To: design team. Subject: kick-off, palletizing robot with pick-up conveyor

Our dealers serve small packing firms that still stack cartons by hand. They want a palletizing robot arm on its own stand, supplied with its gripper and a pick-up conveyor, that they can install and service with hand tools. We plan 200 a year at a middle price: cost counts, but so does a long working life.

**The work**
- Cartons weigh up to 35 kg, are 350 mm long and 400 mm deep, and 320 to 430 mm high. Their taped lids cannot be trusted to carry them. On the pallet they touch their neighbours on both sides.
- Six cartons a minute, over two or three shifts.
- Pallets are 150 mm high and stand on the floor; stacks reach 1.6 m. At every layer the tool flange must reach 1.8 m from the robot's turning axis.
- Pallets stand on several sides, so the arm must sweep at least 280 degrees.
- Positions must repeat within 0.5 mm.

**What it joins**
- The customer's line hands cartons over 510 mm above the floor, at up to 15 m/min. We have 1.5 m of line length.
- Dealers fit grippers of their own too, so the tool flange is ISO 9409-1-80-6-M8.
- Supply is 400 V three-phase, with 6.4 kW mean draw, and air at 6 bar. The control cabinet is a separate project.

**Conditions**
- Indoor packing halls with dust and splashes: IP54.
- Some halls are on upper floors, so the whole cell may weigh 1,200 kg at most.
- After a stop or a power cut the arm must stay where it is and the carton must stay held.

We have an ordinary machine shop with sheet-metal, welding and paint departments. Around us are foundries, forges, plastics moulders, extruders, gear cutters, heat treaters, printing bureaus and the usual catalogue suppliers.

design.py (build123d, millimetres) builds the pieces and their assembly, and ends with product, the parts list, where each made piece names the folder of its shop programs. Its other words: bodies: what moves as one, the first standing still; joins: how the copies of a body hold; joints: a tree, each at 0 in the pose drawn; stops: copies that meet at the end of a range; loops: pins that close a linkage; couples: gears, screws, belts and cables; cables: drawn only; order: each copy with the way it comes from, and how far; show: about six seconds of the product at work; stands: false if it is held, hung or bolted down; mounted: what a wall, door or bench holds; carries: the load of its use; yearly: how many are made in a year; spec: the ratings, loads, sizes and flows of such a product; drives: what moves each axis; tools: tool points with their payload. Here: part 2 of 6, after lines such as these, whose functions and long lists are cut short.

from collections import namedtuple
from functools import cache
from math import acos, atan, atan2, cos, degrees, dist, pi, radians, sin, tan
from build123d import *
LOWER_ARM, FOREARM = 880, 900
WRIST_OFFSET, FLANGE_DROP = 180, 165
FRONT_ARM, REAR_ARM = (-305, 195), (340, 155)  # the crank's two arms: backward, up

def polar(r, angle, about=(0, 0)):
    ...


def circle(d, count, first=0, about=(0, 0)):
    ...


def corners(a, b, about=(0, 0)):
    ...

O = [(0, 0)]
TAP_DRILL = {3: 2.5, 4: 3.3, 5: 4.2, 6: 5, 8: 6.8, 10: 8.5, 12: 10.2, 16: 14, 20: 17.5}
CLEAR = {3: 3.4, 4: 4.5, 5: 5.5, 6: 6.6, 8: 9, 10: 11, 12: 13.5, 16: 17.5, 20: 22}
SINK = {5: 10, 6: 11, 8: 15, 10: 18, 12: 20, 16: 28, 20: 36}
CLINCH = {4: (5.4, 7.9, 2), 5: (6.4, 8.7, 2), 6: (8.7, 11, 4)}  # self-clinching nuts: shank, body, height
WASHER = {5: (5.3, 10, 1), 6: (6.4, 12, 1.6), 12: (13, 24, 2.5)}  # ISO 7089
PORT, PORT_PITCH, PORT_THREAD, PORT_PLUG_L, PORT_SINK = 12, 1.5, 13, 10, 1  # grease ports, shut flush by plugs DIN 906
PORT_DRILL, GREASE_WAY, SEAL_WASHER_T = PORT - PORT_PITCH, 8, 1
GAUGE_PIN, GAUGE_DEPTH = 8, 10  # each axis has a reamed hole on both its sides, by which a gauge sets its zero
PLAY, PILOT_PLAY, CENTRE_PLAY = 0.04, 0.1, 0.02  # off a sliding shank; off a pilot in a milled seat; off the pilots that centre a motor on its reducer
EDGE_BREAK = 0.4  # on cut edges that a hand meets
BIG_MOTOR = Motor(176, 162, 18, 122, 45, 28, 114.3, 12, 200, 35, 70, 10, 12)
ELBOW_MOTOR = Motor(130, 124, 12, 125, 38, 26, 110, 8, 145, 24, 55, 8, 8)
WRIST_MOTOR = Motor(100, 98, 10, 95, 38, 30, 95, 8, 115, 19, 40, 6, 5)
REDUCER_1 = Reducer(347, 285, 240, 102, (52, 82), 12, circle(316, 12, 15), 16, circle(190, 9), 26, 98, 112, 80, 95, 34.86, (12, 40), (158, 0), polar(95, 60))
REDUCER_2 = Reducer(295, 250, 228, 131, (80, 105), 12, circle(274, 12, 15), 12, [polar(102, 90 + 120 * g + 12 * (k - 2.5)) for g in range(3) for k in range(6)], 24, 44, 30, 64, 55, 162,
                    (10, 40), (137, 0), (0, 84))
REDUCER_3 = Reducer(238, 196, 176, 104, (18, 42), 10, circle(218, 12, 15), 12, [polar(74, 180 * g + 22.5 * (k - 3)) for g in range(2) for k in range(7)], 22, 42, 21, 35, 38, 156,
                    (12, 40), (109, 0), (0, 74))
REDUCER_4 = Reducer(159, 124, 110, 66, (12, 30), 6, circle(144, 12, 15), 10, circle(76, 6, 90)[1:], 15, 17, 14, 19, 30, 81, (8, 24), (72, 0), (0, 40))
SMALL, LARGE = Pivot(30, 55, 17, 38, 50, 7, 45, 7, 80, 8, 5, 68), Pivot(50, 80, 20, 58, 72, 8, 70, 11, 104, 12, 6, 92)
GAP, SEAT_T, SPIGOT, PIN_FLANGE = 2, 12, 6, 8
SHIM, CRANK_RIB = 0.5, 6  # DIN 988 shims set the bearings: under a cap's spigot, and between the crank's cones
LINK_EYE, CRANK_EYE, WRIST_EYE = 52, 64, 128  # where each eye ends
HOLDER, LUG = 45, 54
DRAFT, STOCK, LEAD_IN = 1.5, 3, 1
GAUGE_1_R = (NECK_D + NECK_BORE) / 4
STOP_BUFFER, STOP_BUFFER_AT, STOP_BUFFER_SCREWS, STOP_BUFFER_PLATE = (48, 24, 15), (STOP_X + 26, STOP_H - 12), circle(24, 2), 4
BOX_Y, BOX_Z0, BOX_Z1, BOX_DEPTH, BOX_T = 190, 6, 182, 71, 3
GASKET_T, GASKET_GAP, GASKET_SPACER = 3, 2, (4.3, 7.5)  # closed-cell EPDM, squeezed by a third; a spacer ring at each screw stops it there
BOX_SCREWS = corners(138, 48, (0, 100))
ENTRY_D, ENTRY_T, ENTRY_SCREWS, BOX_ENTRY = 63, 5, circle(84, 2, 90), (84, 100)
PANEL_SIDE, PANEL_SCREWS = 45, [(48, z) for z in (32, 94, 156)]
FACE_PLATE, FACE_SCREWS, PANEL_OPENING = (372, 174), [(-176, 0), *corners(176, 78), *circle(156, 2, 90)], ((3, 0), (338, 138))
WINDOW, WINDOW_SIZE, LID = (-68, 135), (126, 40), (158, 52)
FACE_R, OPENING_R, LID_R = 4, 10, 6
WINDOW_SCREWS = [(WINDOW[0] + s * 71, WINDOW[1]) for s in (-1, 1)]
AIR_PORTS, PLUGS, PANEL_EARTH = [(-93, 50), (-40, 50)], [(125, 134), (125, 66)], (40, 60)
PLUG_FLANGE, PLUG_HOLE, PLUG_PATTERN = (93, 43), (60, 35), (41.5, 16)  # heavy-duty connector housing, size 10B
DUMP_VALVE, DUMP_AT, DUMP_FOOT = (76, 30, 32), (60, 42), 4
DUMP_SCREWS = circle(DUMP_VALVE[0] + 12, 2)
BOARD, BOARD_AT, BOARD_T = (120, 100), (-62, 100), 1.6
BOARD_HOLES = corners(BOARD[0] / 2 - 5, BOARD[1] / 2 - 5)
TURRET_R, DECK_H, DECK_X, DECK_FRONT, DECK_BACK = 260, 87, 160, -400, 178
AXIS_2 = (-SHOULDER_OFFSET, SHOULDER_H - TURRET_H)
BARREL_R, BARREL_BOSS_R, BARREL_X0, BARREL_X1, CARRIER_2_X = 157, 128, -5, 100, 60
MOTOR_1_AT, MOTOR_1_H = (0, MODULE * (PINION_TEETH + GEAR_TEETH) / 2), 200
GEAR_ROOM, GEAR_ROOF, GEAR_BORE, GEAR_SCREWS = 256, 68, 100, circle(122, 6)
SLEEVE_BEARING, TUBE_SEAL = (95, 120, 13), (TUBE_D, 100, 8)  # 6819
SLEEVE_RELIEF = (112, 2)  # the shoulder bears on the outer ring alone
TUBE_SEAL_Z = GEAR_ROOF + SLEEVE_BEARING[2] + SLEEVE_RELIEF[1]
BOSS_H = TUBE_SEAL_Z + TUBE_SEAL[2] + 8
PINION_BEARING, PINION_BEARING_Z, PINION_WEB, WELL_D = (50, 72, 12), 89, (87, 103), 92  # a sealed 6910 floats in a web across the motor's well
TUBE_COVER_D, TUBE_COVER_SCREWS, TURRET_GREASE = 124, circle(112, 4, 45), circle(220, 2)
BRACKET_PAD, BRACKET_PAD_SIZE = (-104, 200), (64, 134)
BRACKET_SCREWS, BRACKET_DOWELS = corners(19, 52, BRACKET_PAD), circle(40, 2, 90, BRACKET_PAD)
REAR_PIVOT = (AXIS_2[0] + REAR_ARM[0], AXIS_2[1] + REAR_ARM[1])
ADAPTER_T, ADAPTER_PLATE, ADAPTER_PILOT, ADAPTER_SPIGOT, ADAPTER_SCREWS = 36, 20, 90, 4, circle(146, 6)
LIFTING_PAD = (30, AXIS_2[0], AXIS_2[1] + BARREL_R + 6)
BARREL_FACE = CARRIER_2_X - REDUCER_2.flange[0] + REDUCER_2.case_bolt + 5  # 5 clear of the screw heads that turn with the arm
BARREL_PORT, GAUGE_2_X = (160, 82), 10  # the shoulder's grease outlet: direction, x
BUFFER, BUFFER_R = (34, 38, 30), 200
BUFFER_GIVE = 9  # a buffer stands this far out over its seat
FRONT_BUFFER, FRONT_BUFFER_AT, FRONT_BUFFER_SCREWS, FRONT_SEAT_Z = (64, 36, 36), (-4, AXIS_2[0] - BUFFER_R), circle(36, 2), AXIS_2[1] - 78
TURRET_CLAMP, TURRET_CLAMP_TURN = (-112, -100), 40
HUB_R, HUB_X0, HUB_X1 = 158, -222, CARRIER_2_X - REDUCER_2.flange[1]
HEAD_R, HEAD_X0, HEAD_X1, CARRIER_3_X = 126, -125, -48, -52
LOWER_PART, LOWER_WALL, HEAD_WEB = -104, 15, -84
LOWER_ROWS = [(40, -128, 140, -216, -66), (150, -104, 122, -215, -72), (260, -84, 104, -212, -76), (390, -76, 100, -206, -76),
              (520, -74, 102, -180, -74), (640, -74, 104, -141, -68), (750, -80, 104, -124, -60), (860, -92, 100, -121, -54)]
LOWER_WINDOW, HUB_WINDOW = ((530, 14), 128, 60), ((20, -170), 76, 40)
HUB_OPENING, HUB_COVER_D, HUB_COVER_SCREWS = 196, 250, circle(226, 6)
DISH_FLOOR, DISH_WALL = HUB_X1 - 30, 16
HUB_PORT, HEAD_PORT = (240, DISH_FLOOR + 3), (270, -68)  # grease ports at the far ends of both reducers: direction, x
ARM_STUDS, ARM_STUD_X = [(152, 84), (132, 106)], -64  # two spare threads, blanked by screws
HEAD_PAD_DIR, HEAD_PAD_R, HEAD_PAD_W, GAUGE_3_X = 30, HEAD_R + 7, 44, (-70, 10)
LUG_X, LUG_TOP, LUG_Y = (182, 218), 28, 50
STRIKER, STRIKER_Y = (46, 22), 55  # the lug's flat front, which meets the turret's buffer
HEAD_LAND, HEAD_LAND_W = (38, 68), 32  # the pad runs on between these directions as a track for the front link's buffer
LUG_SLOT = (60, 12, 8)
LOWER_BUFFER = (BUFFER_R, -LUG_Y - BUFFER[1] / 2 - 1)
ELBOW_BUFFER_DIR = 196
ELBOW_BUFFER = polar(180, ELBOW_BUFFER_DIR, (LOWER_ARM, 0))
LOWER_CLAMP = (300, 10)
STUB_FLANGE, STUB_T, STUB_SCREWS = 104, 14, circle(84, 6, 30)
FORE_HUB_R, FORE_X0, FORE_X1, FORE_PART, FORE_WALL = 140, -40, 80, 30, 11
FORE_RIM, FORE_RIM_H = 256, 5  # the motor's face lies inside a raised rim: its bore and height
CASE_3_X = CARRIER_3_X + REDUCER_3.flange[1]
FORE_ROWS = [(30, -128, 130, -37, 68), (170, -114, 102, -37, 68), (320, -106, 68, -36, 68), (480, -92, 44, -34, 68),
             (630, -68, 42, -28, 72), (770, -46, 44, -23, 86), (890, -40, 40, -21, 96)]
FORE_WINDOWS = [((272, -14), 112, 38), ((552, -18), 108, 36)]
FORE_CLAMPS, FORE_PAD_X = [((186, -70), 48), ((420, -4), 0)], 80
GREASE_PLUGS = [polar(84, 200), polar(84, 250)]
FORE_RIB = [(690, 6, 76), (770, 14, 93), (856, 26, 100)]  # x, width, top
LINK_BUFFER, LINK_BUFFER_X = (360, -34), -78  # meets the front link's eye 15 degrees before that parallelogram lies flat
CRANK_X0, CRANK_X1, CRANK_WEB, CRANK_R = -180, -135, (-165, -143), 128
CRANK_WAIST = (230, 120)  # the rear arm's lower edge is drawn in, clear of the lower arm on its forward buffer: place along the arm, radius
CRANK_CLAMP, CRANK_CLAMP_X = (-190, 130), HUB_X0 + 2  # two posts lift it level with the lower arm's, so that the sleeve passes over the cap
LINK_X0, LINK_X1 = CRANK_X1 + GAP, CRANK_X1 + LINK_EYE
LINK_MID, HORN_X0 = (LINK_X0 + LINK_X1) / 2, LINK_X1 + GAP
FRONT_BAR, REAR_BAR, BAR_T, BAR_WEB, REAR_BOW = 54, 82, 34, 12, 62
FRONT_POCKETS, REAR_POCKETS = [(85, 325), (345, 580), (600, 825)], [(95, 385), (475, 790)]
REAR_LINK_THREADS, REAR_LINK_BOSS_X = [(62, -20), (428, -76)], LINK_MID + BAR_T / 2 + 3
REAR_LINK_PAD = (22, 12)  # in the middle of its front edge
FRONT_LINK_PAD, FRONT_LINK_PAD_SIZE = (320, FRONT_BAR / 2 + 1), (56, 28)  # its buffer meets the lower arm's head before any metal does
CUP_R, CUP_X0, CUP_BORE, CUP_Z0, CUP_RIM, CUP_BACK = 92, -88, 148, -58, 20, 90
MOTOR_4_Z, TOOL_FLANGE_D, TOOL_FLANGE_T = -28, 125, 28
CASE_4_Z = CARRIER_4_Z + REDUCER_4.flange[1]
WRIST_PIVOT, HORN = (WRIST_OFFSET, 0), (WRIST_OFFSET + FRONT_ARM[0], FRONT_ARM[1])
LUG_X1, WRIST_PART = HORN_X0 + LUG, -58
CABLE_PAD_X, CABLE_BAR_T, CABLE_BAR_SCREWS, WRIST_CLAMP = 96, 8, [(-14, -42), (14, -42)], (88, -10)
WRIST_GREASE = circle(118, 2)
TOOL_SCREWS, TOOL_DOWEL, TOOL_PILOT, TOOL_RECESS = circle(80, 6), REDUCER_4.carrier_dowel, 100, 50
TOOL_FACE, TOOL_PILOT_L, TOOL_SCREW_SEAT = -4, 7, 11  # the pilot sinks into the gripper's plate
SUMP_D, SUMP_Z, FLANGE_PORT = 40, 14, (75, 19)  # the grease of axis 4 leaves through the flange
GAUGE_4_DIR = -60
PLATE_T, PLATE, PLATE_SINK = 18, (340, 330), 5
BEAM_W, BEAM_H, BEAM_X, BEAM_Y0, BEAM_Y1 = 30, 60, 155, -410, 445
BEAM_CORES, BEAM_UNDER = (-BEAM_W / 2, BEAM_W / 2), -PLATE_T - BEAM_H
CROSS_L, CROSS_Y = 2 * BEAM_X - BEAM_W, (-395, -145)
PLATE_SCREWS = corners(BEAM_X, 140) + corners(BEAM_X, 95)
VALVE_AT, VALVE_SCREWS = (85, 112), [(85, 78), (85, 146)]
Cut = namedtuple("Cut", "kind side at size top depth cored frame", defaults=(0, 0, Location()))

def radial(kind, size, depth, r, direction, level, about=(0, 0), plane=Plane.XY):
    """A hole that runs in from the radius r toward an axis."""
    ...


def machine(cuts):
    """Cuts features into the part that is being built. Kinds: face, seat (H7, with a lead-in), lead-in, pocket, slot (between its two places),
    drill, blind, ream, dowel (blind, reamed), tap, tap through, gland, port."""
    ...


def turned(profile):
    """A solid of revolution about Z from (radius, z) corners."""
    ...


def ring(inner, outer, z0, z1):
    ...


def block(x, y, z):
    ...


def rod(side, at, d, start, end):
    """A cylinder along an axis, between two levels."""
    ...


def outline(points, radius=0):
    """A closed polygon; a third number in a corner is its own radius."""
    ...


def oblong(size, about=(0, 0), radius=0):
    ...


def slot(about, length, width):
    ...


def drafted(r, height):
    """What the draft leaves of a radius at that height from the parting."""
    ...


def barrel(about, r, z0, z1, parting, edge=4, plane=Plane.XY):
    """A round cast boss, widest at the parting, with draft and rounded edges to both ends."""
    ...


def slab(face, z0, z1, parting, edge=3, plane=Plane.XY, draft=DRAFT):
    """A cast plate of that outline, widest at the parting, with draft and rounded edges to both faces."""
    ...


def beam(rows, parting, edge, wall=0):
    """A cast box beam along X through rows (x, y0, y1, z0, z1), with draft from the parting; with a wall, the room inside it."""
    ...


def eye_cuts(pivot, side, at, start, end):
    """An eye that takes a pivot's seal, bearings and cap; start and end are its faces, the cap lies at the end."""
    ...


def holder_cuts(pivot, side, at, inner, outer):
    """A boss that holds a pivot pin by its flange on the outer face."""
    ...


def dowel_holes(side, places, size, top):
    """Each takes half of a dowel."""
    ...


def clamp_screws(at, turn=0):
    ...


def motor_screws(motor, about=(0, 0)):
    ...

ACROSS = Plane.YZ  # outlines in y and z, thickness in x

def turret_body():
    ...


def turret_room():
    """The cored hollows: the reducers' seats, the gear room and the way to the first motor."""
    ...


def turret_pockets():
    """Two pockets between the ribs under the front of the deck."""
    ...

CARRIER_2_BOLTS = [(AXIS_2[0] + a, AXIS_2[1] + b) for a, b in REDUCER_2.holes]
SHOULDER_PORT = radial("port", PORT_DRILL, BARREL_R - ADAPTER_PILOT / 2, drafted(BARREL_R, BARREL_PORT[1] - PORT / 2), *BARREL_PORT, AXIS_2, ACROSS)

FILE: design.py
TURRET_CUTS = [Cut("face", "-Z", O, 2 * TURRET_R - 48, 0, 0, REDUCER_1.pilot - 10),
               Cut("seat", "-Z", O, REDUCER_1.pilot, 0, 22, GEAR_ROOM - 2),
               Cut("pocket", "-Z", O, 150, GEAR_ROOF - 4, 4, 90),
               Cut("seat", "-Z", O, SLEEVE_BEARING[1], GEAR_ROOF, SLEEVE_BEARING[2], 90),
               Cut("pocket", "-Z", O, SLEEVE_RELIEF[0], GEAR_ROOF + SLEEVE_BEARING[2], SLEEVE_RELIEF[1], 90),
               Cut("seat", "-Z", O, TUBE_SEAL[1], TUBE_SEAL_Z, TUBE_SEAL[2] + 1, 90),
               Cut("tap", "-Z", REDUCER_1.case_holes, 12, 0, 23),
               dowel_holes("-Z", [REDUCER_1.case_dowel], REDUCER_1.dowel, 0),
               Cut("ream", "-Z", [(-GAUGE_1_R, 0)], GAUGE_PIN, 19, 18),
               Cut("dowel", "+Z", [(GAUGE_2_X, AXIS_2[0])], GAUGE_PIN, LIFTING_PAD[2], GAUGE_DEPTH),
               Cut("face", "+Z", [LIFTING_PAD[:2]], (76, 56), LIFTING_PAD[2]),
               Cut("tap", "+Z", [LIFTING_PAD[:2]], 12, LIFTING_PAD[2], 20),
               Cut("face", "+Z", [MOTOR_1_AT], (196, 200), MOTOR_1_H),
               Cut("seat", "+Z", [MOTOR_1_AT], BIG_MOTOR.spigot, MOTOR_1_H, 6, 90),
               Cut("seat", "+Z", [MOTOR_1_AT], PINION_BEARING[1], PINION_WEB[1], PINION_WEB[1] - PINION_WEB[0] + 2, PINION_BEARING[1] - 2 * STOCK),
               Cut("tap", "+Z", motor_screws(BIG_MOTOR, MOTOR_1_AT), 12, MOTOR_1_H, 32),
               Cut("pocket", "+Z", [TURRET_CLAMP], 92, DECK_H + 1, 6),
               Cut("tap", "+Z", clamp_screws(TURRET_CLAMP, TURRET_CLAMP_TURN), 6, DECK_H - 5, 11),
               Cut("pocket", "+Z", TURRET_GREASE, 24, DECK_H + 1, 6),
               Cut("tap through", "+Z", TURRET_GREASE, 10, DECK_H - 5, DECK_H - GEAR_ROOF),
               Cut("tap", "+Z", TUBE_COVER_SCREWS, 6, BOSS_H, 10),
               Cut("face", "+X", [AXIS_2], 262, BARREL_X1, 0, 70),
               Cut("lead-in", "+X", [AXIS_2], ADAPTER_PILOT, BARREL_X1),
               Cut("pocket", "+X", CARRIER_2_BOLTS, SINK[12], BARREL_X1, 14),
               Cut("drill", "+X", CARRIER_2_BOLTS, CLEAR[12], BARREL_X1 - 14, 36),
               Cut("tap", "+X", [(AXIS_2[0] + a, AXIS_2[1] + b) for a, b in ADAPTER_SCREWS], 8, BARREL_X1, 18),
               Cut("face", "-X", [AXIS_2], 2 * BARREL_R + 4, BARREL_FACE, 0, 256),
               Cut("pocket", "-X", [AXIS_2], 256, 48, 6, 70),
               Cut("seat", "-X", [AXIS_2], REDUCER_2.carrier, 54, CARRIER_2_X - 54, 70),
               Cut("seat", "-X", [AXIS_2], ADAPTER_PILOT, 72, BARREL_X1 + STOCK + 1 - 72, 70),  # bored in line with the carrier's seat
               dowel_holes("-X", [(AXIS_2[0], AXIS_2[1] + REDUCER_2.carrier_dowel[1])], REDUCER_2.dowel, CARRIER_2_X),
               SHOULDER_PORT,
               Cut("face", "-X", [BRACKET_PAD], (70, 140), BARREL_X0),
               Cut("tap through", "-X", BRACKET_SCREWS, 12, BARREL_X0, 34),
               Cut("ream", "-X", BRACKET_DOWELS, 10, BARREL_X0, 34),
               Cut("face", "+Z", [FRONT_BUFFER_AT], (FRONT_BUFFER[0] + 6, FRONT_BUFFER[1] + 4), FRONT_SEAT_Z),
               Cut("tap", "+Z", [(FRONT_BUFFER_AT[0] + x, FRONT_BUFFER_AT[1]) for x, _ in FRONT_BUFFER_SCREWS], 6, FRONT_SEAT_Z, 14)]


def make_turret():
    with BuildPart() as part:
        add(turret_body())
        add([turret_room(), *turret_pockets()], mode=Mode.SUBTRACT)
        machine(TURRET_CUTS)
    return part.part


COVER_T = 3
TUBE_COVER_CUTS = [Cut("tap through", "+Z", ENTRY_SCREWS, 4, COVER_T, COVER_T)]


def make_tube_cover():
    with BuildPart() as part:
        with BuildSketch():
            Circle(TUBE_COVER_D / 2)
            Circle(ENTRY_D / 2, mode=Mode.SUBTRACT)
            with Locations(TUBE_COVER_SCREWS):
                Circle(CLEAR[6] / 2, mode=Mode.SUBTRACT)
        extrude(amount=COVER_T)
        machine(TUBE_COVER_CUTS)
    return part.part


BRACKET_PART, BRACKET_WEB = -52, (-66, -40)


@cache
def rear_bracket_body():
    y, z = REAR_PIVOT
    with BuildPart() as part:
        add(barrel(REAR_PIVOT, SMALL.cap / 2 + 1, HORN_X0 - STOCK, HORN_X0 + HOLDER + STOCK, BRACKET_PART, 3))
        add(slab(outline([(-138, 132), (-70, 132), (-58, 290, 80), (y + 30, z - 14), (y - 26, z + 22), (-138, 300, 80)], 8), *BRACKET_WEB, BRACKET_PART, 4))
        add(slab(oblong(BRACKET_PAD_SIZE, BRACKET_PAD, 10), BRACKET_PART, BARREL_X0 + STOCK, BRACKET_PART, 2))
    return part.part


BRACKET_SEAT = BARREL_X0 - 44
BRACKET_CUTS = holder_cuts(SMALL, "+Z", REAR_PIVOT, HORN_X0, HORN_X0 + HOLDER) + [
    Cut("face", "+Z", [BRACKET_PAD], (70, 140), BARREL_X0),
    Cut("ream", "+Z", BRACKET_DOWELS, 10, BARREL_X0, BARREL_X0 - BRACKET_WEB[0] + 1),
    Cut("drill", "+Z", BRACKET_SCREWS, CLEAR[12], BARREL_X0, BARREL_X0 - BRACKET_WEB[0] + 1),
    Cut("pocket", "-Z", BRACKET_SCREWS, SINK[12], BRACKET_WEB[0] - 1, BRACKET_SEAT - BRACKET_WEB[0] + 1)]


def make_rear_bracket():
    with BuildPart() as part:
        add(rear_bracket_body())
        machine(BRACKET_CUTS)
    return part.part


INPUT_SEALS = {2: (REDUCER_2.hub, 72, 8), 3: (REDUCER_3.hub, 52, 7), 4: (REDUCER_4.hub, 42, 7)}


def motor_seat(side, motor, axis, level, wall, cored=0):
    """Spigot recess, seal seat, and the way for the input gear."""
    hub, outer, width = INPUT_SEALS[axis]
    inward = -1 if side[0] == "+" else 1
    return [Cut("seat", side, O, motor.spigot, level, 6, cored), Cut("seat", side, O, outer, level + 6 * inward, width + 3, cored),
            Cut("pocket", side, O, hub + 6, level + (9 + width) * inward, wall - 8 - width, cored)]


ADAPTER_NECK = BIG_MOTOR.flange - 4
ADAPTER_CUTS = motor_seat("+Z", BIG_MOTOR, 2, ADAPTER_T, ADAPTER_T + ADAPTER_SPIGOT) + [
    Cut("tap through", "+Z", motor_screws(BIG_MOTOR), 12, ADAPTER_T, ADAPTER_PLATE),
    Cut("pocket", "+Z", ADAPTER_SCREWS, SINK[8], ADAPTER_T, 10), Cut("drill", "+Z", ADAPTER_SCREWS, CLEAR[8], ADAPTER_T - 10, ADAPTER_T - 10)]


def adapter_outline():
    return oblong((BIG_MOTOR.flange + 4,) * 2, radius=12)


def make_motor_adapter():
    with BuildPart() as part:
        extrude(Plane.XY.offset(ADAPTER_T - ADAPTER_PLATE) * adapter_outline(), ADAPTER_PLATE)
        add(rod("Z", (0, 0), ADAPTER_NECK, 0, ADAPTER_T))
        add(rod("Z", (0, 0), ADAPTER_PILOT - CENTRE_PLAY, -ADAPTER_SPIGOT, 0))
        machine(ADAPTER_CUTS)
    return part.part


# ---------------------------------------------------------------- lower arm
HEAD = (LOWER_ARM, 0)


def on_head(places):
    return [(LOWER_ARM + a, b) for a, b in places]


def head_land():
    (first, last), width = HEAD_LAND, 14
    with BuildSketch() as sketch:
        SlotArc(Edge.make_three_point_arc(*[polar(HEAD_PAD_R - width / 2, a, HEAD) for a in (first, (first + last) / 2, last)]), width)
    return sketch.sketch.face()


@cache
def lower_arm_body():
    p = LOWER_PART
    with BuildPart() as part:
        add(beam(LOWER_ROWS, p, 16))
        add(barrel((0, 0), HUB_R, HUB_X0 - STOCK, HUB_X1 + STOCK, p, 8))
        add(barrel(HEAD, HEAD_R, HEAD_X0 - STOCK, HEAD_X1 + STOCK, p, 5))
        add(slab(outline([(120, -62), (LUG_X[1] + 22, -56), (LUG_X[1] + 22, 56), (120, 62)], 14), p, -56, p, 8))
        add(slab(oblong((LUG_X[1] - LUG_X[0] + 6, 2 * LUG_Y + 6), (sum(LUG_X) / 2, 0), 10), p, LUG_TOP, p, 4))  # stop lug
        add(slab(oblong(STRIKER, (BUFFER_R, STRIKER_Y - STRIKER[1] / 2), 6), p, LUG_TOP, p, 2))
        add(slab(oblong((40, 2 * (BUFFER[1] - BUFFER_GIVE + 3)), (BUFFER_R, -LUG_Y), 9), p, -2, p, 3))  # seat of its buffer
        loft([Plane.XY.offset(-84) * oblong((136, 30), (272, 0), 6), Plane.XY.offset(-14) * oblong((16, 15), (212, 0), 4)])  # gusset from the lug along the arm
        add(barrel(ELBOW_BUFFER, 24, p, HEAD_X1 + 2, p, 3))
        add(Pos(*ELBOW_BUFFER) * Rot(0, 0, ELBOW_BUFFER_DIR) * slab(oblong((46, 24), (0, BUFFER[1] / 2 + 11.5), 6), p - 6, HEAD_X1 + BUFFER[2], p, 3))  # backs the elbow's buffer
        add([barrel(at, 13, HUB_X0 + 2, p, p, 3) for at in clamp_screws(LOWER_CLAMP)])
        add([barrel(at, 13, p, ARM_STUD_X, p, 2) for at in ARM_STUDS])
        add(Pos(*HEAD) * Rot(0, 0, HEAD_PAD_DIR) * slab(oblong((20, HEAD_PAD_W), (HEAD_PAD_R - 10, 0), 6), HEAD_X0 + 4, HEAD_X1 - 6, p, 4))
        add(slab(head_land(), LINK_MID - HEAD_LAND_W / 2, LINK_MID + HEAD_LAND_W / 2, p, 2))
    return part.part


@cache
def lower_arm_room():
    """The arm's hollow with its windows, and the hub's hollow behind the shoulder reducer."""
    with BuildPart() as part:
        add(beam([(90, -110, 126, -214, -75), *LOWER_ROWS[2:7], (850, -91, 100, -121, -55)], LOWER_PART, 16, LOWER_WALL))
        add(rod("Z", HEAD, 2 * HEAD_R - 4, -140, -40), mode=Mode.SUBTRACT)
        add(slab(oblong((76, 92), (BUFFER_R + 2, -2), 14), -110, -71, -110, 6))
        add(barrel((0, 0), HUB_R - 20, HUB_X0 + 14, DISH_FLOOR - DISH_WALL, LOWER_PART, 10))
        add(rod("Z", (0, 0), HUB_OPENING, HUB_X0 - 6, HUB_X0 + 20))
        extrude(Plane.XY.offset(-200) * slot(*LOWER_WINDOW), 132)
        extrude(Plane.XZ.offset(-120) * slot(*HUB_WINDOW), -50)
    return part.part


def lower_arm_dish():
    """The recesses that face the two reducers."""
    head = [(0, -90), (36, -90), (42, CARRIER_3_X + STOCK), (REDUCER_3.carrier / 2 - STOCK, CARRIER_3_X + STOCK), (REDUCER_3.carrier / 2 - 2, HEAD_X1 + 5), (0, HEAD_X1 + 5)]
    return [barrel((0, 0), REDUCER_2.pilot / 2 - STOCK, DISH_FLOOR, HUB_X1 + 5, HUB_X1 + 5, 4), Pos(*HEAD) * turned(head)]


def head_groove():
    return Pos(*HEAD) * turned([(57.5, HEAD_X0 - 5), (HEAD_R - 14, HEAD_X0 - 5), (HEAD_R - 16, HEAD_WEB, 6), (59, HEAD_WEB, 2)])


LOWER_SEAT = HEAD_WEB + 3
LOWER_PORTS = [radial("port", PORT_DRILL, 50, drafted(HUB_R, HUB_PORT[1] - PORT / 2 - LOWER_PART), *HUB_PORT),
               radial("port", PORT_DRILL, 90, drafted(HEAD_R, HEAD_PORT[1] - PORT / 2 - LOWER_PART), *HEAD_PORT, HEAD)]
LOWER_CUTS = [Cut("face", "+Z", O, 2 * HUB_R + 2, HUB_X1, 0, REDUCER_2.pilot - 10),
              Cut("seat", "+Z", O, REDUCER_2.pilot, HUB_X1, 28, REDUCER_2.pilot - 16),
              Cut("tap", "+Z", REDUCER_2.case_holes, 12, HUB_X1, 28),
              dowel_holes("+Z", [REDUCER_2.case_dowel], REDUCER_2.dowel, HUB_X1),
              Cut("tap", "+Z", ARM_STUDS, 12, ARM_STUD_X, 15),
              Cut("slot", "+Z", circle(LUG_SLOT[0] - LUG_SLOT[1], 2, 90, (BUFFER_R, 0)), LUG_SLOT[1], LUG_TOP, LUG_SLOT[2]),
              Cut("ream", "+X", [(0, GAUGE_2_X)], GAUGE_PIN, LUG_X[1] + 1, LUG_X[1] - LUG_X[0] + 2),
              Cut("face", "+Z", [HEAD], 2 * HEAD_R + 4, HEAD_X1),
              Cut("seat", "+Z", [HEAD], REDUCER_3.carrier, HEAD_X1, HEAD_X1 - CARRIER_3_X),
              Cut("drill", "+Z", on_head(REDUCER_3.holes), CLEAR[12], CARRIER_3_X, CARRIER_3_X - LOWER_SEAT + 1),
              dowel_holes("+Z", on_head([REDUCER_3.carrier_dowel]), REDUCER_3.dowel, CARRIER_3_X),
              radial("dowel", GAUGE_PIN, GAUGE_DEPTH, HEAD_PAD_R, HEAD_PAD_DIR, GAUGE_3_X[0], HEAD),
              Cut("tap", "+Z", [ELBOW_BUFFER], 8, HEAD_X1 + 2, 14),
              Cut("tap", "+Z", [LOWER_BUFFER], 8, -2, 16),
              Cut("face", "-Z", O, 2 * HUB_R + 2, HUB_X0, 0, HUB_OPENING - 4),
              Cut("tap through", "-Z", HUB_COVER_SCREWS, 6, HUB_X0, 16),
              *LOWER_PORTS,
              Cut("face", "-Z", [HEAD], 2 * HEAD_R + 4, HEAD_X0),
              Cut("seat", "-Z", [HEAD], STUB_FLANGE, HEAD_X0, STUB_T - (HEAD_X0 - CRANK_X1 - GAP)),
              Cut("pocket", "-Z", on_head(REDUCER_3.holes), WASHER[12][1] + 2, HEAD_WEB - 1, LOWER_SEAT - HEAD_WEB + 1),
              Cut("tap", "-Z", on_head(STUB_SCREWS), 8, CRANK_X1 + GAP + STUB_T, 21),
              Cut("tap", "-Z", clamp_screws(LOWER_CLAMP), 6, HUB_X0 + 2, 14)]


def make_lower_arm():
    with BuildPart() as part:
        add(lower_arm_body())
        add([lower_arm_room(), *lower_arm_dish(), head_groove()], mode=Mode.SUBTRACT)
        machine(LOWER_CUTS)
    return part.part


def make_hub_cover():
    with BuildPart() as part:
        with BuildSketch():
            Circle(HUB_COVER_D / 2)
            with Locations(HUB_COVER_SCREWS):
                Circle(CLEAR[6] / 2, mode=Mode.SUBTRACT)
        extrude(amount=COVER_T)
    return part.part


# ---------------------------------------------------------------- forearm
FORE_EYE = (LUG_X1 + GAP, LUG_X1 + WRIST_EYE)


@cache
def forearm_body():
    p = FORE_PART
    with BuildPart() as part:
        add(beam(FORE_ROWS, p, 14))
        add(barrel((0, 0), FORE_HUB_R, FORE_X0, FORE_X1 + FORE_RIM_H, p, 6))
        add(barrel((FOREARM, 0), LARGE.cap / 2 + 2, FORE_EYE[0] - STOCK, FORE_EYE[1] + STOCK, p, 3))
        add([barrel(at, 12, 58, FORE_PAD_X, 58, 2) for place in FORE_CLAMPS for at in clamp_screws(*place)])
        loft([Plane.YZ.offset(x) * outline([(-w / 2 - 5, top - 12), (w / 2 + 5, top - 12), (w / 2, top, 2), (-w / 2, top, 2)]) for x, w, top in FORE_RIB])  # rib to the wrist's eye
        (x, y), root, back = LINK_BUFFER, FORE_X0 + 10, LINK_BUFFER[1] + BUFFER[1] / 2 - 1
        add(slab(oblong((40, 40), (x, y - BUFFER[1] / 2 + BUFFER_GIVE + 19), 6), LINK_BUFFER_X, root, root, 3))  # seat, back and gusset of the link's buffer
        add(slab(oblong((44, 24), (x + 1, back + 12), 6), LINK_BUFFER_X - BUFFER[2], root, root, 3))
        loft([Plane.XY.offset(root) * oblong((24, 54), (x, back + 37), 5), Plane.XY.offset(LINK_BUFFER_X - 24) * oblong((14, 9), (x, back + 16.5), 3)])
    return part.part


@cache
def forearm_room():
    with BuildPart() as part:
        add(beam([(50, -125, 125, -37, 68), *FORE_ROWS[1:6], (870, -41, 40, -21, 94)], FORE_PART, 14, FORE_WALL))
        add([rod("Z", (0, 0), 2 * FORE_HUB_R - 8, -50, 90), rod("Z", (FOREARM, 0), LARGE.cap, -50, 110)], mode=Mode.SUBTRACT)
        for window in FORE_WINDOWS:
            extrude(Plane.XY.offset(-42) * slot(*window), 118)
    return part.part


def forearm_dish():
    """The cored seat of the elbow reducer, inside the hub's skirt."""
    r, skirt = REDUCER_3.pilot / 2 - STOCK, REDUCER_3.outer / 2 + 5
    return turned([(0, FORE_X0 - 1), (skirt + 2, FORE_X0 - 1), (skirt, CASE_3_X - STOCK), (r, CASE_3_X - STOCK), (r - 1, 52), (r - 5, 56), (0, 56)])


FORE_CUTS = [Cut("pocket", "+Z", O, FORE_RIM, FORE_X1 + FORE_RIM_H, FORE_RIM_H),
             *motor_seat("+Z", ELBOW_MOTOR, 3, FORE_X1, FORE_X1 - 56),
             Cut("tap", "+Z", motor_screws(ELBOW_MOTOR), 8, FORE_X1, 16),
             Cut("tap through", "+Z", GREASE_PLUGS, 10, FORE_X1, 26),
             Cut("tap through", "+Z", [at for place in FORE_CLAMPS for at in clamp_screws(*place)], 6, FORE_PAD_X, 25),
             *eye_cuts(LARGE, "+Z", (FOREARM, 0), *FORE_EYE),
             Cut("pocket", "-Z", O, REDUCER_3.outer + 6, CASE_3_X - 5, 5, REDUCER_3.pilot - 10),
             Cut("seat", "-Z", O, REDUCER_3.pilot, CASE_3_X, 63, REDUCER_3.pilot - 16),
             Cut("tap", "-Z", REDUCER_3.case_holes, 10, CASE_3_X, 24),
             dowel_holes("-Z", [REDUCER_3.case_dowel], REDUCER_3.dowel, CASE_3_X),
             Cut("tap", "-Z", [LINK_BUFFER], 8, LINK_BUFFER_X, 16),
             radial("dowel", GAUGE_PIN, GAUGE_DEPTH, FORE_HUB_R, HEAD_PAD_DIR - 120, GAUGE_3_X[1])]  # beside the lower arm's when the arms enclose 60 degrees


def make_forearm():
    with BuildPart() as part:
        add(forearm_body())
        add([forearm_room(), forearm_dish(), rod("Z", (FOREARM, 0), LARGE.seal - 2 * STOCK, -40, 120)], mode=Mode.SUBTRACT)
        machine(FORE_CUTS)
    return part.part


# ---------------------------------------------------------------- bell crank and levelling links
CRANK_PART, CRANK_HUB_X0 = sum(CRANK_WEB) / 2, CRANK_X1 + GAP - CRANK_EYE


@cache
def crank_body():
    with BuildPart() as part:
        add(barrel((0, 0), CRANK_R, CRANK_WEB[0] - 2, CRANK_WEB[1] + 2, CRANK_PART, 5))
        add(barrel((0, 0), LARGE.cap / 2 + 2, CRANK_HUB_X0 - STOCK, CRANK_X1 + STOCK, CRANK_PART, 3))
        for tip, waist in ((FRONT_ARM, []), (REAR_ARM, [(CRANK_WAIST[0], -36, CRANK_WAIST[1])])):
            length, turn = dist(tip, (0, 0)), Rot(0, 0, degrees(atan2(tip[1], tip[0])))
            add(turn * slab(outline([(40, -100), *waist, (length, -36), (length, 36), (40, 100)], 8), *CRANK_WEB, CRANK_PART, 5))
            add(barrel(tip, SMALL.cap / 2 + 1, CRANK_X0 - STOCK, CRANK_X1 + STOCK, CRANK_PART, 3))
        add([barrel(at, 12, CRANK_CLAMP_X, CRANK_PART, CRANK_PART, 2) for at in clamp_screws(CRANK_CLAMP, 90)])
    return part.part


CRANK_CORE = LARGE.seal - 2 * STOCK

CRANK_CUTS = [Cut("face", "-Z", O, LARGE.cap + 6, CRANK_HUB_X0, 0, CRANK_CORE),
              Cut("seat", "-Z", O, LARGE.outer, CRANK_HUB_X0, SPIGOT + LARGE.width, CRANK_CORE),
              Cut("pocket", "-Z", O, LARGE.seal, CRANK_HUB_X0 + SPIGOT + LARGE.width, CRANK_RIB + 1, CRANK_CORE),  # the rib between the two cups
              Cut("tap", "-Z", circle(LARGE.circle, 6), LARGE.screw, CRANK_HUB_X0, 15),
              Cut("face", "+Z", O, LARGE.cap + 6, CRANK_X1, 0, CRANK_CORE),
              Cut("seat", "+Z", O, LARGE.outer, CRANK_X1, SEAT_T - GAP + LARGE.width, CRANK_CORE),
              *[cut for tip in (FRONT_ARM, REAR_ARM) for cut in holder_cuts(SMALL, "-Z", tip, CRANK_X1, CRANK_X0)],
              Cut("tap", "-Z", clamp_screws(CRANK_CLAMP, 90), 6, CRANK_CLAMP_X, 14)]


def make_bell_crank():
    with BuildPart() as part:
        add(crank_body())
        add(rod("Z", (0, 0), CRANK_CORE, CRANK_HUB_X0 - 5, CRANK_X1 + 5), mode=Mode.SUBTRACT)
        machine(CRANK_CUTS)
    return part.part


def link_body(length, width, bow, pockets):
    """An I-section bar between two eyes, bowed toward -Y."""
    def strip(start, end, wide):
        at = lambda s: (s, -4 * bow * s * (length - s) / length ** 2)
        with BuildSketch() as sketch:
            if bow:
                SlotArc(Edge.make_three_point_arc(at(start), at((start + end) / 2), at(end)), wide)
            else:
                SlotCenterPoint(at((start + end) / 2), at(end), wide)
        return sketch.sketch.face()

    hollow, half = width - 22, BAR_T / 2
    with BuildPart() as part:
        add(slab(strip(width / 2 - 22, length + 22 - width / 2, width), LINK_MID - half, LINK_MID + half, LINK_MID, 3))
        for start, end in pockets:
            face = strip(start + hollow / 2, end - hollow / 2, hollow)
            add(slab(face, LINK_MID + BAR_WEB / 2, LINK_MID + half + 1, LINK_MID + half + 1, 4, draft=8), mode=Mode.SUBTRACT)
            add(slab(face, LINK_MID - half - 1, LINK_MID - BAR_WEB / 2, LINK_MID - half - 1, 4, draft=8), mode=Mode.SUBTRACT)
        add([barrel((x, 0), SMALL.cap / 2 + 1, LINK_X0 - STOCK, LINK_X1 + STOCK, LINK_MID, 3) for x in (0, length)])
    return part.part


def link_cores(length):
    return [rod("Z", (x, 0), SMALL.seal - 2 * STOCK, LINK_X0 - 5, LINK_X1 + 5) for x in (0, length)]


@cache
def front_link_body():
    (x, y), (length, width) = FRONT_LINK_PAD, FRONT_LINK_PAD_SIZE
    with BuildPart() as part:
        add(link_body(FOREARM, FRONT_BAR, 0, FRONT_POCKETS))
        add(slab(oblong((length, 10), (x, y + STOCK - 5), 3), LINK_MID - width / 2, LINK_MID + width / 2, LINK_MID, 1))
    return part.part


@cache
def rear_link_body():
    with BuildPart() as part:
        add(link_body(LOWER_ARM, REAR_BAR, REAR_BOW, REAR_POCKETS))
        add([barrel(at, 9, LINK_MID + BAR_T / 2 - 2, REAR_LINK_BOSS_X, LINK_MID, 1.5) for at in REAR_LINK_THREADS])
        add(slab(oblong(REAR_LINK_PAD, (LOWER_ARM / 2, REAR_BAR / 2 - REAR_BOW - 2), 3), LINK_MID - 13, LINK_MID + 13, LINK_MID, 1.5))
    return part.part


FRONT_LINK_CUTS = eye_cuts(SMALL, "+Z", (0, 0), LINK_X0, LINK_X1) + eye_cuts(SMALL, "-Z", (FOREARM, 0), LINK_X1, LINK_X0) + [
    Cut("slot", "+Z", circle(FRONT_LINK_PAD_SIZE[0] + 4, 2, 0, (FRONT_LINK_PAD[0], FRONT_LINK_PAD[1] + 10)), 20, LINK_MID + BAR_T / 2, BAR_T),
    Cut("tap", "+Y", [(FRONT_LINK_PAD[0] + x, LINK_MID) for x, _ in STOP_BUFFER_SCREWS], 6, FRONT_LINK_PAD[1], 10)]
REAR_LINK_CUTS = eye_cuts(SMALL, "+Z", HEAD, LINK_X0, LINK_X1) + eye_cuts(SMALL, "-Z", (0, 0), LINK_X1, LINK_X0) + [Cut("tap", "+Z", REAR_LINK_THREADS, 5, REAR_LINK_BOSS_X, 10)]


def make_front_link():
    with BuildPart() as part:
        add(front_link_body())
        add(link_cores(FOREARM), mode=Mode.SUBTRACT)
        machine(FRONT_LINK_CUTS)
    return part.part


def make_rear_link():
    with BuildPart() as part:
        add(rear_link_body())
        add(link_cores(LOWER_ARM), mode=Mode.SUBTRACT)
        machine(REAR_LINK_CUTS)
    return part.part


# ---------------------------------------------------------------- wrist
@cache
def wrist_body():
    p, slope = WRIST_PART, tan(radians(DRAFT))
    with BuildPart() as part:
        with BuildSketch(Plane.XY.offset(CUP_Z0 - 6)) as plan:
            with BuildLine():
                Polyline((0, CUP_R), (p, CUP_R - slope * p), (CUP_X0, CUP_R), (CUP_X0, -CUP_R), (p, slope * p - CUP_R), (0, -CUP_R))
                ThreePointArc((0, -CUP_R), (CUP_R, 0), (0, CUP_R))
            make_face()
            fillet(plan.vertices().group_by(Axis.X)[0], 22)
        extrude(amount=CUP_BACK - CUP_Z0 + 12)
        side = outline([(CUP_X0 - 5, CUP_Z0 + 1), (p, CUP_Z0), (CUP_R + 5, CUP_Z0 + 4), (CUP_R + 5, CUP_RIM - 2), (20, CUP_RIM, 60), (p, CUP_BACK), (CUP_X0 - 5, CUP_BACK - 1)])
        extrude(Plane.XZ * side, CUP_R + 10, both=True, mode=Mode.INTERSECT)
        add(rod("Z", (0, 0), REDUCER_4.outer + 5, CASE_4_Z - STOCK, CUP_Z0 + 10))
        add(slab(outline([(-CUP_R + 2, 20), (-20, 60), (HORN[0] + 30, HORN[1] + 12), (HORN[0] - 26, HORN[1] - 18), (-CUP_R + 2, 110, 60)], 6), -74, -42, p, 5, ACROSS))
        add(barrel(HORN, SMALL.cap / 2 + 1, HORN_X0 - STOCK, HORN_X0 + HOLDER + STOCK, p, 3, ACROSS))
        add(slab(outline([(60, CUP_Z0 + 3), (WRIST_OFFSET, -48), (WRIST_OFFSET, 48), (60, 74)], 6), -76, -36, p, 5, ACROSS))
        add(barrel(WRIST_PIVOT, LARGE.cap / 2 + 2, HORN_X0 - STOCK, LUG_X1 + STOCK, p, 3, ACROSS))
        add(slab(oblong((56, 24), (0, -41), 5), 70, CABLE_PAD_X + STOCK, 70, 2, ACROSS))
    return part.part


@cache
def wrist_room():
    """The motor's well with a notch for the air line, and the cored seat of the wrist reducer."""
    with BuildPart() as part:
        add(barrel((0, 0), CUP_BORE / 2 + 4, MOTOR_4_Z + STOCK, 160, 160, 3))
        add(Rot(0, 0, -48) * block((40, CUP_R + 8), (-17, 17), (MOTOR_4_Z + STOCK + 3, 60)))
        add(rod("Z", (0, 0), REDUCER_4.pilot - 2 * STOCK, CASE_4_Z - 6, CASE_4_Z + 42))
    return part.part


def lug_core():
    return rod("X", WRIST_PIVOT, LARGE.shank - 2 * STOCK - 2, HORN_X0 - STOCK, LUG_X1 + STOCK)


WRIST_CUTS = [Cut("face", "-Z", O, REDUCER_4.outer + 10, CASE_4_Z, 0, REDUCER_4.pilot - 10),
              Cut("seat", "-Z", O, REDUCER_4.pilot, CASE_4_Z, 40, REDUCER_4.pilot - 16),
              Cut("tap", "-Z", REDUCER_4.case_holes, 6, CASE_4_Z, 16),
              Cut("pocket", "+Z", O, 138, MOTOR_4_Z + 5, 5),
              *motor_seat("+Z", WRIST_MOTOR, 4, MOTOR_4_Z, MOTOR_4_Z - CASE_4_Z - 42),
              Cut("tap", "+Z", motor_screws(WRIST_MOTOR), 8, MOTOR_4_Z, 18),
              *holder_cuts(SMALL, "+X", HORN, HORN_X0, HORN_X0 + HOLDER),
              *holder_cuts(LARGE, "-X", WRIST_PIVOT, LUG_X1, HORN_X0),
              Cut("face", "+X", [(0, -41)], (62, 30), CABLE_PAD_X),
              Cut("tap", "+X", CABLE_BAR_SCREWS, 6, CABLE_PAD_X, 15)]
WRIST_JIG_CUTS = [Cut("tap", "+Z", WRIST_GREASE, 10, MOTOR_4_Z, 12), Cut("drill", "+Z", WRIST_GREASE, 6, MOTOR_4_Z, MOTOR_4_Z - CASE_4_Z - 40),
                  dowel_holes("-Z", [REDUCER_4.case_dowel], REDUCER_4.dowel, CASE_4_Z),
                  radial("dowel", GAUGE_PIN, GAUGE_DEPTH, (REDUCER_4.outer + 5) / 2, GAUGE_4_DIR, CASE_4_Z + 28)]


def make_wrist_housing():
    with BuildPart() as part:
        add(wrist_body())
        add([wrist_room(), lug_core()], mode=Mode.SUBTRACT)
        machine(WRIST_CUTS + WRIST_JIG_CUTS)
    return part.part


CABLE_BAR_CUTS = [Cut("tap through", "+Z", clamp_screws(WRIST_CLAMP), 6, CABLE_BAR_T, CABLE_BAR_T)]


def make_cable_bar():
    y = WRIST_CLAMP[0]
    with BuildPart() as part:
        with BuildSketch():
            add(outline([(-30, -56), (y + 32, -56), (y + 32, -26), (y + 16, -26), (y + 16, 32), (y - 16, 32), (y - 16, -26), (-30, -26)], 4))
            with Locations(CABLE_BAR_SCREWS):
                Circle(CLEAR[6] / 2, mode=Mode.SUBTRACT)
        extrude(amount=CABLE_BAR_T)
        machine(CABLE_BAR_CUTS)
    return part.part


TOOL_SIDE = [(0, TOOL_FACE + 6), (TOOL_RECESS / 2, TOOL_FACE + 6), (TOOL_RECESS / 2, TOOL_FACE + 1), (TOOL_RECESS / 2 + 1, TOOL_FACE)]
TOOL_RIM = [((TOOL_PILOT - PLAY) / 2 - 1, TOOL_FACE), ((TOOL_PILOT - PLAY) / 2, TOOL_FACE + 1), ((TOOL_PILOT - PLAY) / 2, TOOL_FACE + TOOL_PILOT_L),
            (TOOL_FLANGE_D / 2 - 1, TOOL_FACE + TOOL_PILOT_L), (TOOL_FLANGE_D / 2, TOOL_FACE + TOOL_PILOT_L + 1), (TOOL_FLANGE_D / 2, TOOL_FLANGE_T + 3), (TOOL_FLANGE_D / 2 - 1, TOOL_FLANGE_T + 4)]
REDUCER_SIDE = [(REDUCER_4.carrier / 2 + 1, TOOL_FLANGE_T + 4), (REDUCER_4.carrier / 2, TOOL_FLANGE_T + 3), (REDUCER_4.carrier / 2, TOOL_FLANGE_T),
                (SUMP_D / 2, TOOL_FLANGE_T), (SUMP_D / 2, SUMP_Z), (0, SUMP_Z)]
TOOL_FLANGE_CUTS = [Cut("drill", "-Z", REDUCER_4.holes, CLEAR[10], TOOL_FACE, TOOL_FLANGE_T - TOOL_FACE), Cut("pocket", "-Z", REDUCER_4.holes, SINK[10], TOOL_FACE, TOOL_SCREW_SEAT - TOOL_FACE),
                    Cut("tap", "-Z", TOOL_SCREWS, 8, TOOL_FACE, 18), Cut("ream", "-Z", [TOOL_DOWEL], 8, TOOL_FACE, TOOL_FLANGE_T - TOOL_FACE + 0.5)]
TOOL_PORT = radial("port", 6, (TOOL_FLANGE_D - SUMP_D) / 2 + 2, TOOL_FLANGE_D / 2, *FLANGE_PORT)
TOOL_RIM_CUTS = [TOOL_PORT, radial("dowel", GAUGE_PIN, GAUGE_DEPTH, TOOL_FLANGE_D / 2, GAUGE_4_DIR, FLANGE_PORT[1])]


def make_tool_flange():
    with BuildPart() as part:
        add(turned(TOOL_SIDE + TOOL_RIM + REDUCER_SIDE))
        machine(TOOL_FLANGE_CUTS + TOOL_RIM_CUTS)
    return part.part


# ---------------------------------------------------------------- pins and caps of the passive pivots
def pin_profile(pivot, eye, back, flange_t, flange_d):
    """Flange, shank with the seal's track, bearing seat, relief and locknut thread (pitch 1.5) but for the flange."""
    r, shank, rim = pivot.bore / 2, (pivot.shank - PLAY) / 2, flange_d / 2
    nut = eye - SPIGOT
    end = nut + pivot.nut_h + 2
    return [(0, -back - flange_t), (rim - 1, -back - flange_t), (rim, 1 - back - flange_t), (rim, -back), (shank, -back), (shank, SEAT_T - 1), (shank - 1, SEAT_T),
            (r, SEAT_T), (r, nut - 3), (r - 1.2, nut - 3), (r - 1.2, nut), (r, nut), (r, end - 1.2), (r - 1.2, end), (0, end)]


LINK_PIN = pin_profile(SMALL, LINK_EYE, HOLDER, PIN_FLANGE, SMALL.cap)
WRIST_PIN = pin_profile(LARGE, WRIST_EYE, LUG, PIN_FLANGE, LARGE.cap)
CRANK_STUB = pin_profile(LARGE, CRANK_EYE, 0, STUB_T, STUB_FLANGE - PILOT_PLAY)
LINK_PIN_CUTS = [Cut("drill", "-Z", circle(SMALL.circle, 6), CLEAR[5], -HOLDER - PIN_FLANGE, PIN_FLANGE)]
WRIST_PIN_CUTS = [Cut("drill", "-Z", circle(LARGE.circle, 6), CLEAR[6], -LUG - PIN_FLANGE, PIN_FLANGE)]
CRANK_STUB_CUTS = [Cut("drill", "+Z", STUB_SCREWS, CLEAR[8], 0, STUB_T), Cut("pocket", "+Z", STUB_SCREWS, SINK[8], 0, 8.5)]


def turned_and_drilled(profile, cuts):
    with BuildPart() as part:
        add(turned(profile))
        machine(cuts)
    return part.part


def make_link_pin():
    return turned_and_drilled(LINK_PIN, LINK_PIN_CUTS)


def make_wrist_pin():
    return turned_and_drilled(WRIST_PIN, WRIST_PIN_CUTS)


def make_crank_stub():
    return turned_and_drilled(CRANK_STUB, CRANK_STUB_CUTS)


def cap_profile(pivot):
    """A cap, z from the eye's face; its spigot holds the outer bearing's cup through a shim."""
    r, inner, rim, roof = (pivot.outer - PLAY) / 2, pivot.nut / 2 + 1, pivot.cap / 2, pivot.nut_h + 3.5 - SPIGOT
    return [(0, roof), (inner, roof), (inner, SHIM - SPIGOT), (r - 0.5, SHIM - SPIGOT), (r, SHIM + 0.5 - SPIGOT), (r, 0), (rim, 0), (rim, pivot.cap_t - 1), (rim - 1, pivot.cap_t), (0, pivot.cap_t)]


def cap_cuts(pivot):
    return [Cut("drill", "+Z", circle(pivot.circle, 6), CLEAR[pivot.screw], pivot.cap_t, pivot.cap_t)]


def make_small_cap():
    return turned_and_drilled(cap_profile(SMALL), cap_cuts(SMALL))


def make_large_cap():
    return turned_and_drilled(cap_profile(LARGE), cap_cuts(LARGE))


SPACER_L, SPACER_D, SPACER_BORE = WRIST_EYE - SPIGOT - SEAT_T - 2 * LARGE.width, 60, LARGE.bore + 0.4


def make_bearing_spacer():
    return ring(SPACER_BORE, SPACER_D, 0, SPACER_L)


# ---------------------------------------------------------------- folded sheet
# A flat blank with its bends; the line of a bend is the middle of its allowance, and every bend is 90 degrees with one thickness of radius.
K_FACTOR = 0.38


def allowance(t):
    return pi / 2 * (1 + K_FACTOR) * t


def folded(points, t):
    """The section of a strip of thickness t, folded square at the corners of a line that runs along its right-hand face."""
    ways = [(Vector(b) - Vector(a)).normalized() for a, b in zip(points, points[1:])]
    lefts = [Vector(-w.Y, w.X) * t for w in ways]
    turns = [a.cross(b).Z for a, b in zip(ways, ways[1:])]
    shifts = [lefts[0], *[a + b for a, b in zip(lefts, lefts[1:])], lefts[-1]]
    right = [(*p, r) for p, r in zip(points, [0, *[2 * t if s > 0 else t for s in turns], 0])]
    left = [(p[0] + s.X, p[1] + s.Y, r) for p, s, r in zip(points, shifts, [0, *[t if s > 0 else 2 * t for s in turns], 0])]
    return outline(right + left[::-1])


def pan(size, depth, t, more=0):
    """A tray on z = 0 with four walls, open at the corners; the walls along X are higher by more."""
    a, b, relief = size[0] / 2, size[1] / 2, 2 * t + 1
    with BuildPart() as part:
        extrude(Plane.XZ * folded([(-a, depth), (-a, 0), (a, 0), (a, depth)], t), b - relief, both=True)
        extrude(Plane.YZ * folded([(-b, depth + more), (-b, 0), (b, 0), (b, depth + more)], t), a - relief, both=True)
    return part.part


def holes(side, places, d, top, depth):
    return Cut("drill", side, places, d, top, depth)


# ---------------------------------------------------------------- connector box: X across it, Y up, Z away from the base
BOX_MID, BOX_H = (BOX_Z0 + BOX_Z1) / 2, BOX_Z1 - BOX_Z0


def in_box(places):
    return [(y, z - BOX_MID) for y, z in places]


BOARD_POSTS = in_box([(BOARD_AT[0] + a, BOARD_AT[1] + b) for a, b in BOARD_HOLES])
PANEL_HOLES = [(z - BOX_MID, x) for x, z in PANEL_SCREWS]
STANDOFF_D, STANDOFF_L = 4.2, 12
DUMP_POSTS = in_box([(DUMP_AT[0] + a, DUMP_AT[1] + b) for a, b in DUMP_SCREWS])
BOX_CUTS = [Cut("tap through", "+Z", in_box([(BOX_ENTRY[0] + y, BOX_ENTRY[1]) for _, y in ENTRY_SCREWS]), 4, BOX_T, BOX_T)]


def make_connector_box():
    """Back, roof and floor. Its sides and rim are welded on with unbroken seams, which are dressed flush."""
    a = BOX_H / 2
    with BuildPart() as part:
        extrude(Plane.YZ * folded([(-a, BOX_DEPTH), (-a, 0), (a, 0), (a, BOX_DEPTH)], BOX_T), BOX_Y, both=True)
        machine([holes("+Z", in_box(BOX_SCREWS), CLEAR[6], BOX_T, BOX_T), holes("+Z", BOARD_POSTS + DUMP_POSTS, STANDOFF_D, BOX_T, BOX_T),
                 holes("+Z", in_box([BOX_ENTRY]), ENTRY_D, BOX_T, BOX_T), *BOX_CUTS])
    return part.part


def make_box_side():
    """X is up, Y away from the base."""
    a = BOX_H / 2 - BOX_T
    with BuildPart() as part:
        extrude(outline([(-a, BOX_T, BOX_T), (a, BOX_T, BOX_T), (a, BOX_DEPTH), (-a, BOX_DEPTH)]), BOX_T)
        machine([holes("+Z", PANEL_HOLES, CLINCH[5][0], BOX_T, BOX_T)])
    return part.part


def window_frame(size, screw_hole):
    """A frame round the panel's opening, with holes for the face plate's screws."""
    with BuildSketch() as sketch:
        RectangleRounded(*size, FACE_R)
        add(oblong(PANEL_OPENING[1], PANEL_OPENING[0], OPENING_R), mode=Mode.SUBTRACT)
        with Locations(FACE_SCREWS):
            Circle(screw_hole / 2, mode=Mode.SUBTRACT)
    return sketch.sketch.face()


def make_box_rim():
    with BuildPart() as part:
        extrude(window_frame((2 * BOX_Y - 2, BOX_H - 2), CLINCH[4][0]), BOX_T)
    return part.part


GASKET_HOLE = GASKET_SPACER[1] + 0.5


def make_panel_gasket():  # one lies on each side of the panel
    with BuildPart() as part:
        extrude(window_frame(FACE_PLATE, GASKET_HOLE), GASKET_T)
    return part.part


RIM_Z = BOX_DEPTH + BOX_T
PANEL_Y, PANEL_Z = BOX_Y + BOX_T, RIM_Z + GASKET_GAP + BOX_T
FACE_BACK = PANEL_Z + GASKET_GAP
FACE_Z = FACE_BACK + BOX_T
PLUG_SCREWS = [place for at in PLUGS for place in corners(*PLUG_PATTERN, at)]
AIR_PORT_D, LID_T = 16, 3
LID_SCREWS = [(y - WINDOW[0], 0) for y, _ in WINDOW_SCREWS]


def make_connector_panel():
    with BuildPart() as part:
        back = PANEL_Z - PANEL_SIDE
        extrude(Plane.XZ * folded([(PANEL_Y, back), (PANEL_Y, PANEL_Z), (-PANEL_Y, PANEL_Z), (-PANEL_Y, back)], BOX_T), BOX_H / 2, both=True)
        extrude(Plane.XY.offset(PANEL_Z) * oblong(PANEL_OPENING[1], PANEL_OPENING[0], OPENING_R), -BOX_T, mode=Mode.SUBTRACT)
        machine([holes("+X", PANEL_HOLES, CLEAR[6], PANEL_Y, 2 * PANEL_Y), holes("+Z", FACE_SCREWS, CLEAR[4], PANEL_Z, BOX_T)])
    return part.part


def make_face_plate():
    with BuildPart() as part:
        with BuildSketch():
            RectangleRounded(*FACE_PLATE, FACE_R)
            add([oblong(size, in_box([at])[0], FACE_R) for at, size in [(WINDOW, WINDOW_SIZE), *[(at, PLUG_HOLE) for at in PLUGS]]], mode=Mode.SUBTRACT)
            with Locations(FACE_SCREWS):
                Circle(CLEAR[4] / 2, mode=Mode.SUBTRACT)
        extrude(amount=BOX_T)
        machine([holes("+Z", in_box(places), d, BOX_T, BOX_T) for places, d in ((AIR_PORTS, AIR_PORT_D + 0.5), (PLUG_SCREWS + WINDOW_SCREWS, CLINCH[4][0]), ([PANEL_EARTH], CLEAR[6]))])
    return part.part


def make_battery_lid():
    with BuildPart() as part:
        with BuildSketch():
            RectangleRounded(*LID, LID_R)
            with Locations(LID_SCREWS):
                Circle(CLEAR[4] / 2, mode=Mode.SUBTRACT)
        extrude(amount=LID_T)
    return part.part


def make_lid_gasket():
    with BuildPart() as part:
        with BuildSketch():
            RectangleRounded(*LID, LID_R)
            RectangleRounded(*WINDOW_SIZE, FACE_R, mode=Mode.SUBTRACT)
            with Locations(LID_SCREWS):
                Circle(GASKET_HOLE / 2, mode=Mode.SUBTRACT)
        extrude(amount=GASKET_T)
    return part.part


BOARD_HOLE_D, CELL_AT, CELL_PEG_D = 3.2, (-34, 37), 2.64  # an AA holder, Keystone 2460, behind the lid
CELL_PEGS = [(CELL_AT[0] + x, CELL_AT[1] + y) for x, y in ((2.75, 6), (49.23, -6))]
BRAKE_ROWS = [9 - 13 * k for k in range(4)]  # one line of the board for each axis
BRAKE_IN, BRAKE_OUT, CELL_OUT = [(-48, y) for y in BRAKE_ROWS], [(44, y) for y in BRAKE_ROWS], [(x, 22) for x in (8, 28, 44)]


def make_brake_board():  # holds the encoder battery, and fuses each brake's own line
    with BuildPart() as part:
        with BuildSketch():
            Rectangle(*BOARD)
            with Locations(BOARD_HOLES):
                Circle(BOARD_HOLE_D / 2, mode=Mode.SUBTRACT)
            with Locations(CELL_PEGS):
                Circle(CELL_PEG_D / 2, mode=Mode.SUBTRACT)
        extrude(amount=BOARD_T)
    return part.part


# ---------------------------------------------------------------- gripper
PLATE_CUTS = [holes("-Z", TOOL_SCREWS, CLEAR[8], -PLATE_T, PLATE_T), Cut("pocket", "-Z", TOOL_SCREWS, SINK[8], -PLATE_T, PLATE_SINK),
              Cut("seat", "+Z", O, TOOL_PILOT, 0, -TOOL_FACE), Cut("ream", "-Z", [TOOL_DOWEL], 8, -PLATE_T, PLATE_T),
              holes("-Z", PLATE_SCREWS, CLEAR[6], -PLATE_T, PLATE_T), Cut("tap through", "-Z", VALVE_SCREWS, 5, -PLATE_T, PLATE_T)]
HOSE_WAY = ((40, 125), (28, 44))


def plate_outline():
    with BuildSketch() as sketch:
        RectangleRounded(*PLATE, 8)
        add(oblong(HOSE_WAY[1], HOSE_WAY[0], 10), mode=Mode.SUBTRACT)
        with Locations((0, -108)):
            SlotOverall(200, 56, mode=Mode.SUBTRACT)
    return sketch.sketch.face()


def make_gripper_plate():
    with BuildPart() as part:
        extrude(plate_outline(), -PLATE_T)
        chamfer(part.edges().filter_by(Plane.XY), EDGE_BREAK)
        machine(PLATE_CUTS)
    return part.part


SLOT_MOUTH, SLOT_LIP, SLOT_W, SLOT_DEPTH = 8.2, 2.2, 16.5, 9  # slot 8


def beam_slots():
    """Where the six T-slots open on the 30 x 60 profile, and which way they face."""
    return [((0, s * BEAM_H / 2), 90 * s) for s in (-1, 1)] + [((s * BEAM_W / 2, z), 90 - 90 * s) for s in (-1, 1) for z in BEAM_CORES]


def beam_section():
    half = [(1, SLOT_MOUTH / 2), (-SLOT_LIP, SLOT_MOUTH / 2), (-SLOT_LIP, SLOT_W / 2), (-SLOT_LIP - 2.8, SLOT_W / 2), (-SLOT_DEPTH, SLOT_MOUTH / 2 + 0.2)]
    with BuildSketch() as sketch:
        RectangleRounded(BEAM_W, BEAM_H, 2)
        add([Pos(*at) * Rot(0, 0, turn) * outline(half + [(a, -b) for a, b in half[::-1]]) for at, turn in beam_slots()], mode=Mode.SUBTRACT)
        with Locations([(0, z) for z in BEAM_CORES]):
            Circle(TAP_DRILL[8] / 2, mode=Mode.SUBTRACT)
        RectangleRounded(24, 7, 1, mode=Mode.SUBTRACT)
    return sketch.sketch.face()


SIDE_L, CORE_THREAD = BEAM_Y1 - BEAM_Y0, 22
CORES = [(0, z) for z in BEAM_CORES]
CORNER_SCREWS = [(z, y - BEAM_Y0) for y in CROSS_Y for z in BEAM_CORES]
SIDE_BEAM_CUTS = [Cut("pocket", "+X", CORNER_SCREWS, SINK[8], BEAM_W / 2, SLOT_DEPTH),  # the heads bear on the core, under the slot
                  holes("+X", CORNER_SCREWS, CLEAR[8], BEAM_W / 2, BEAM_W), Cut("tap through", "+Z", CORES, 8, SIDE_L, CORE_THREAD)]
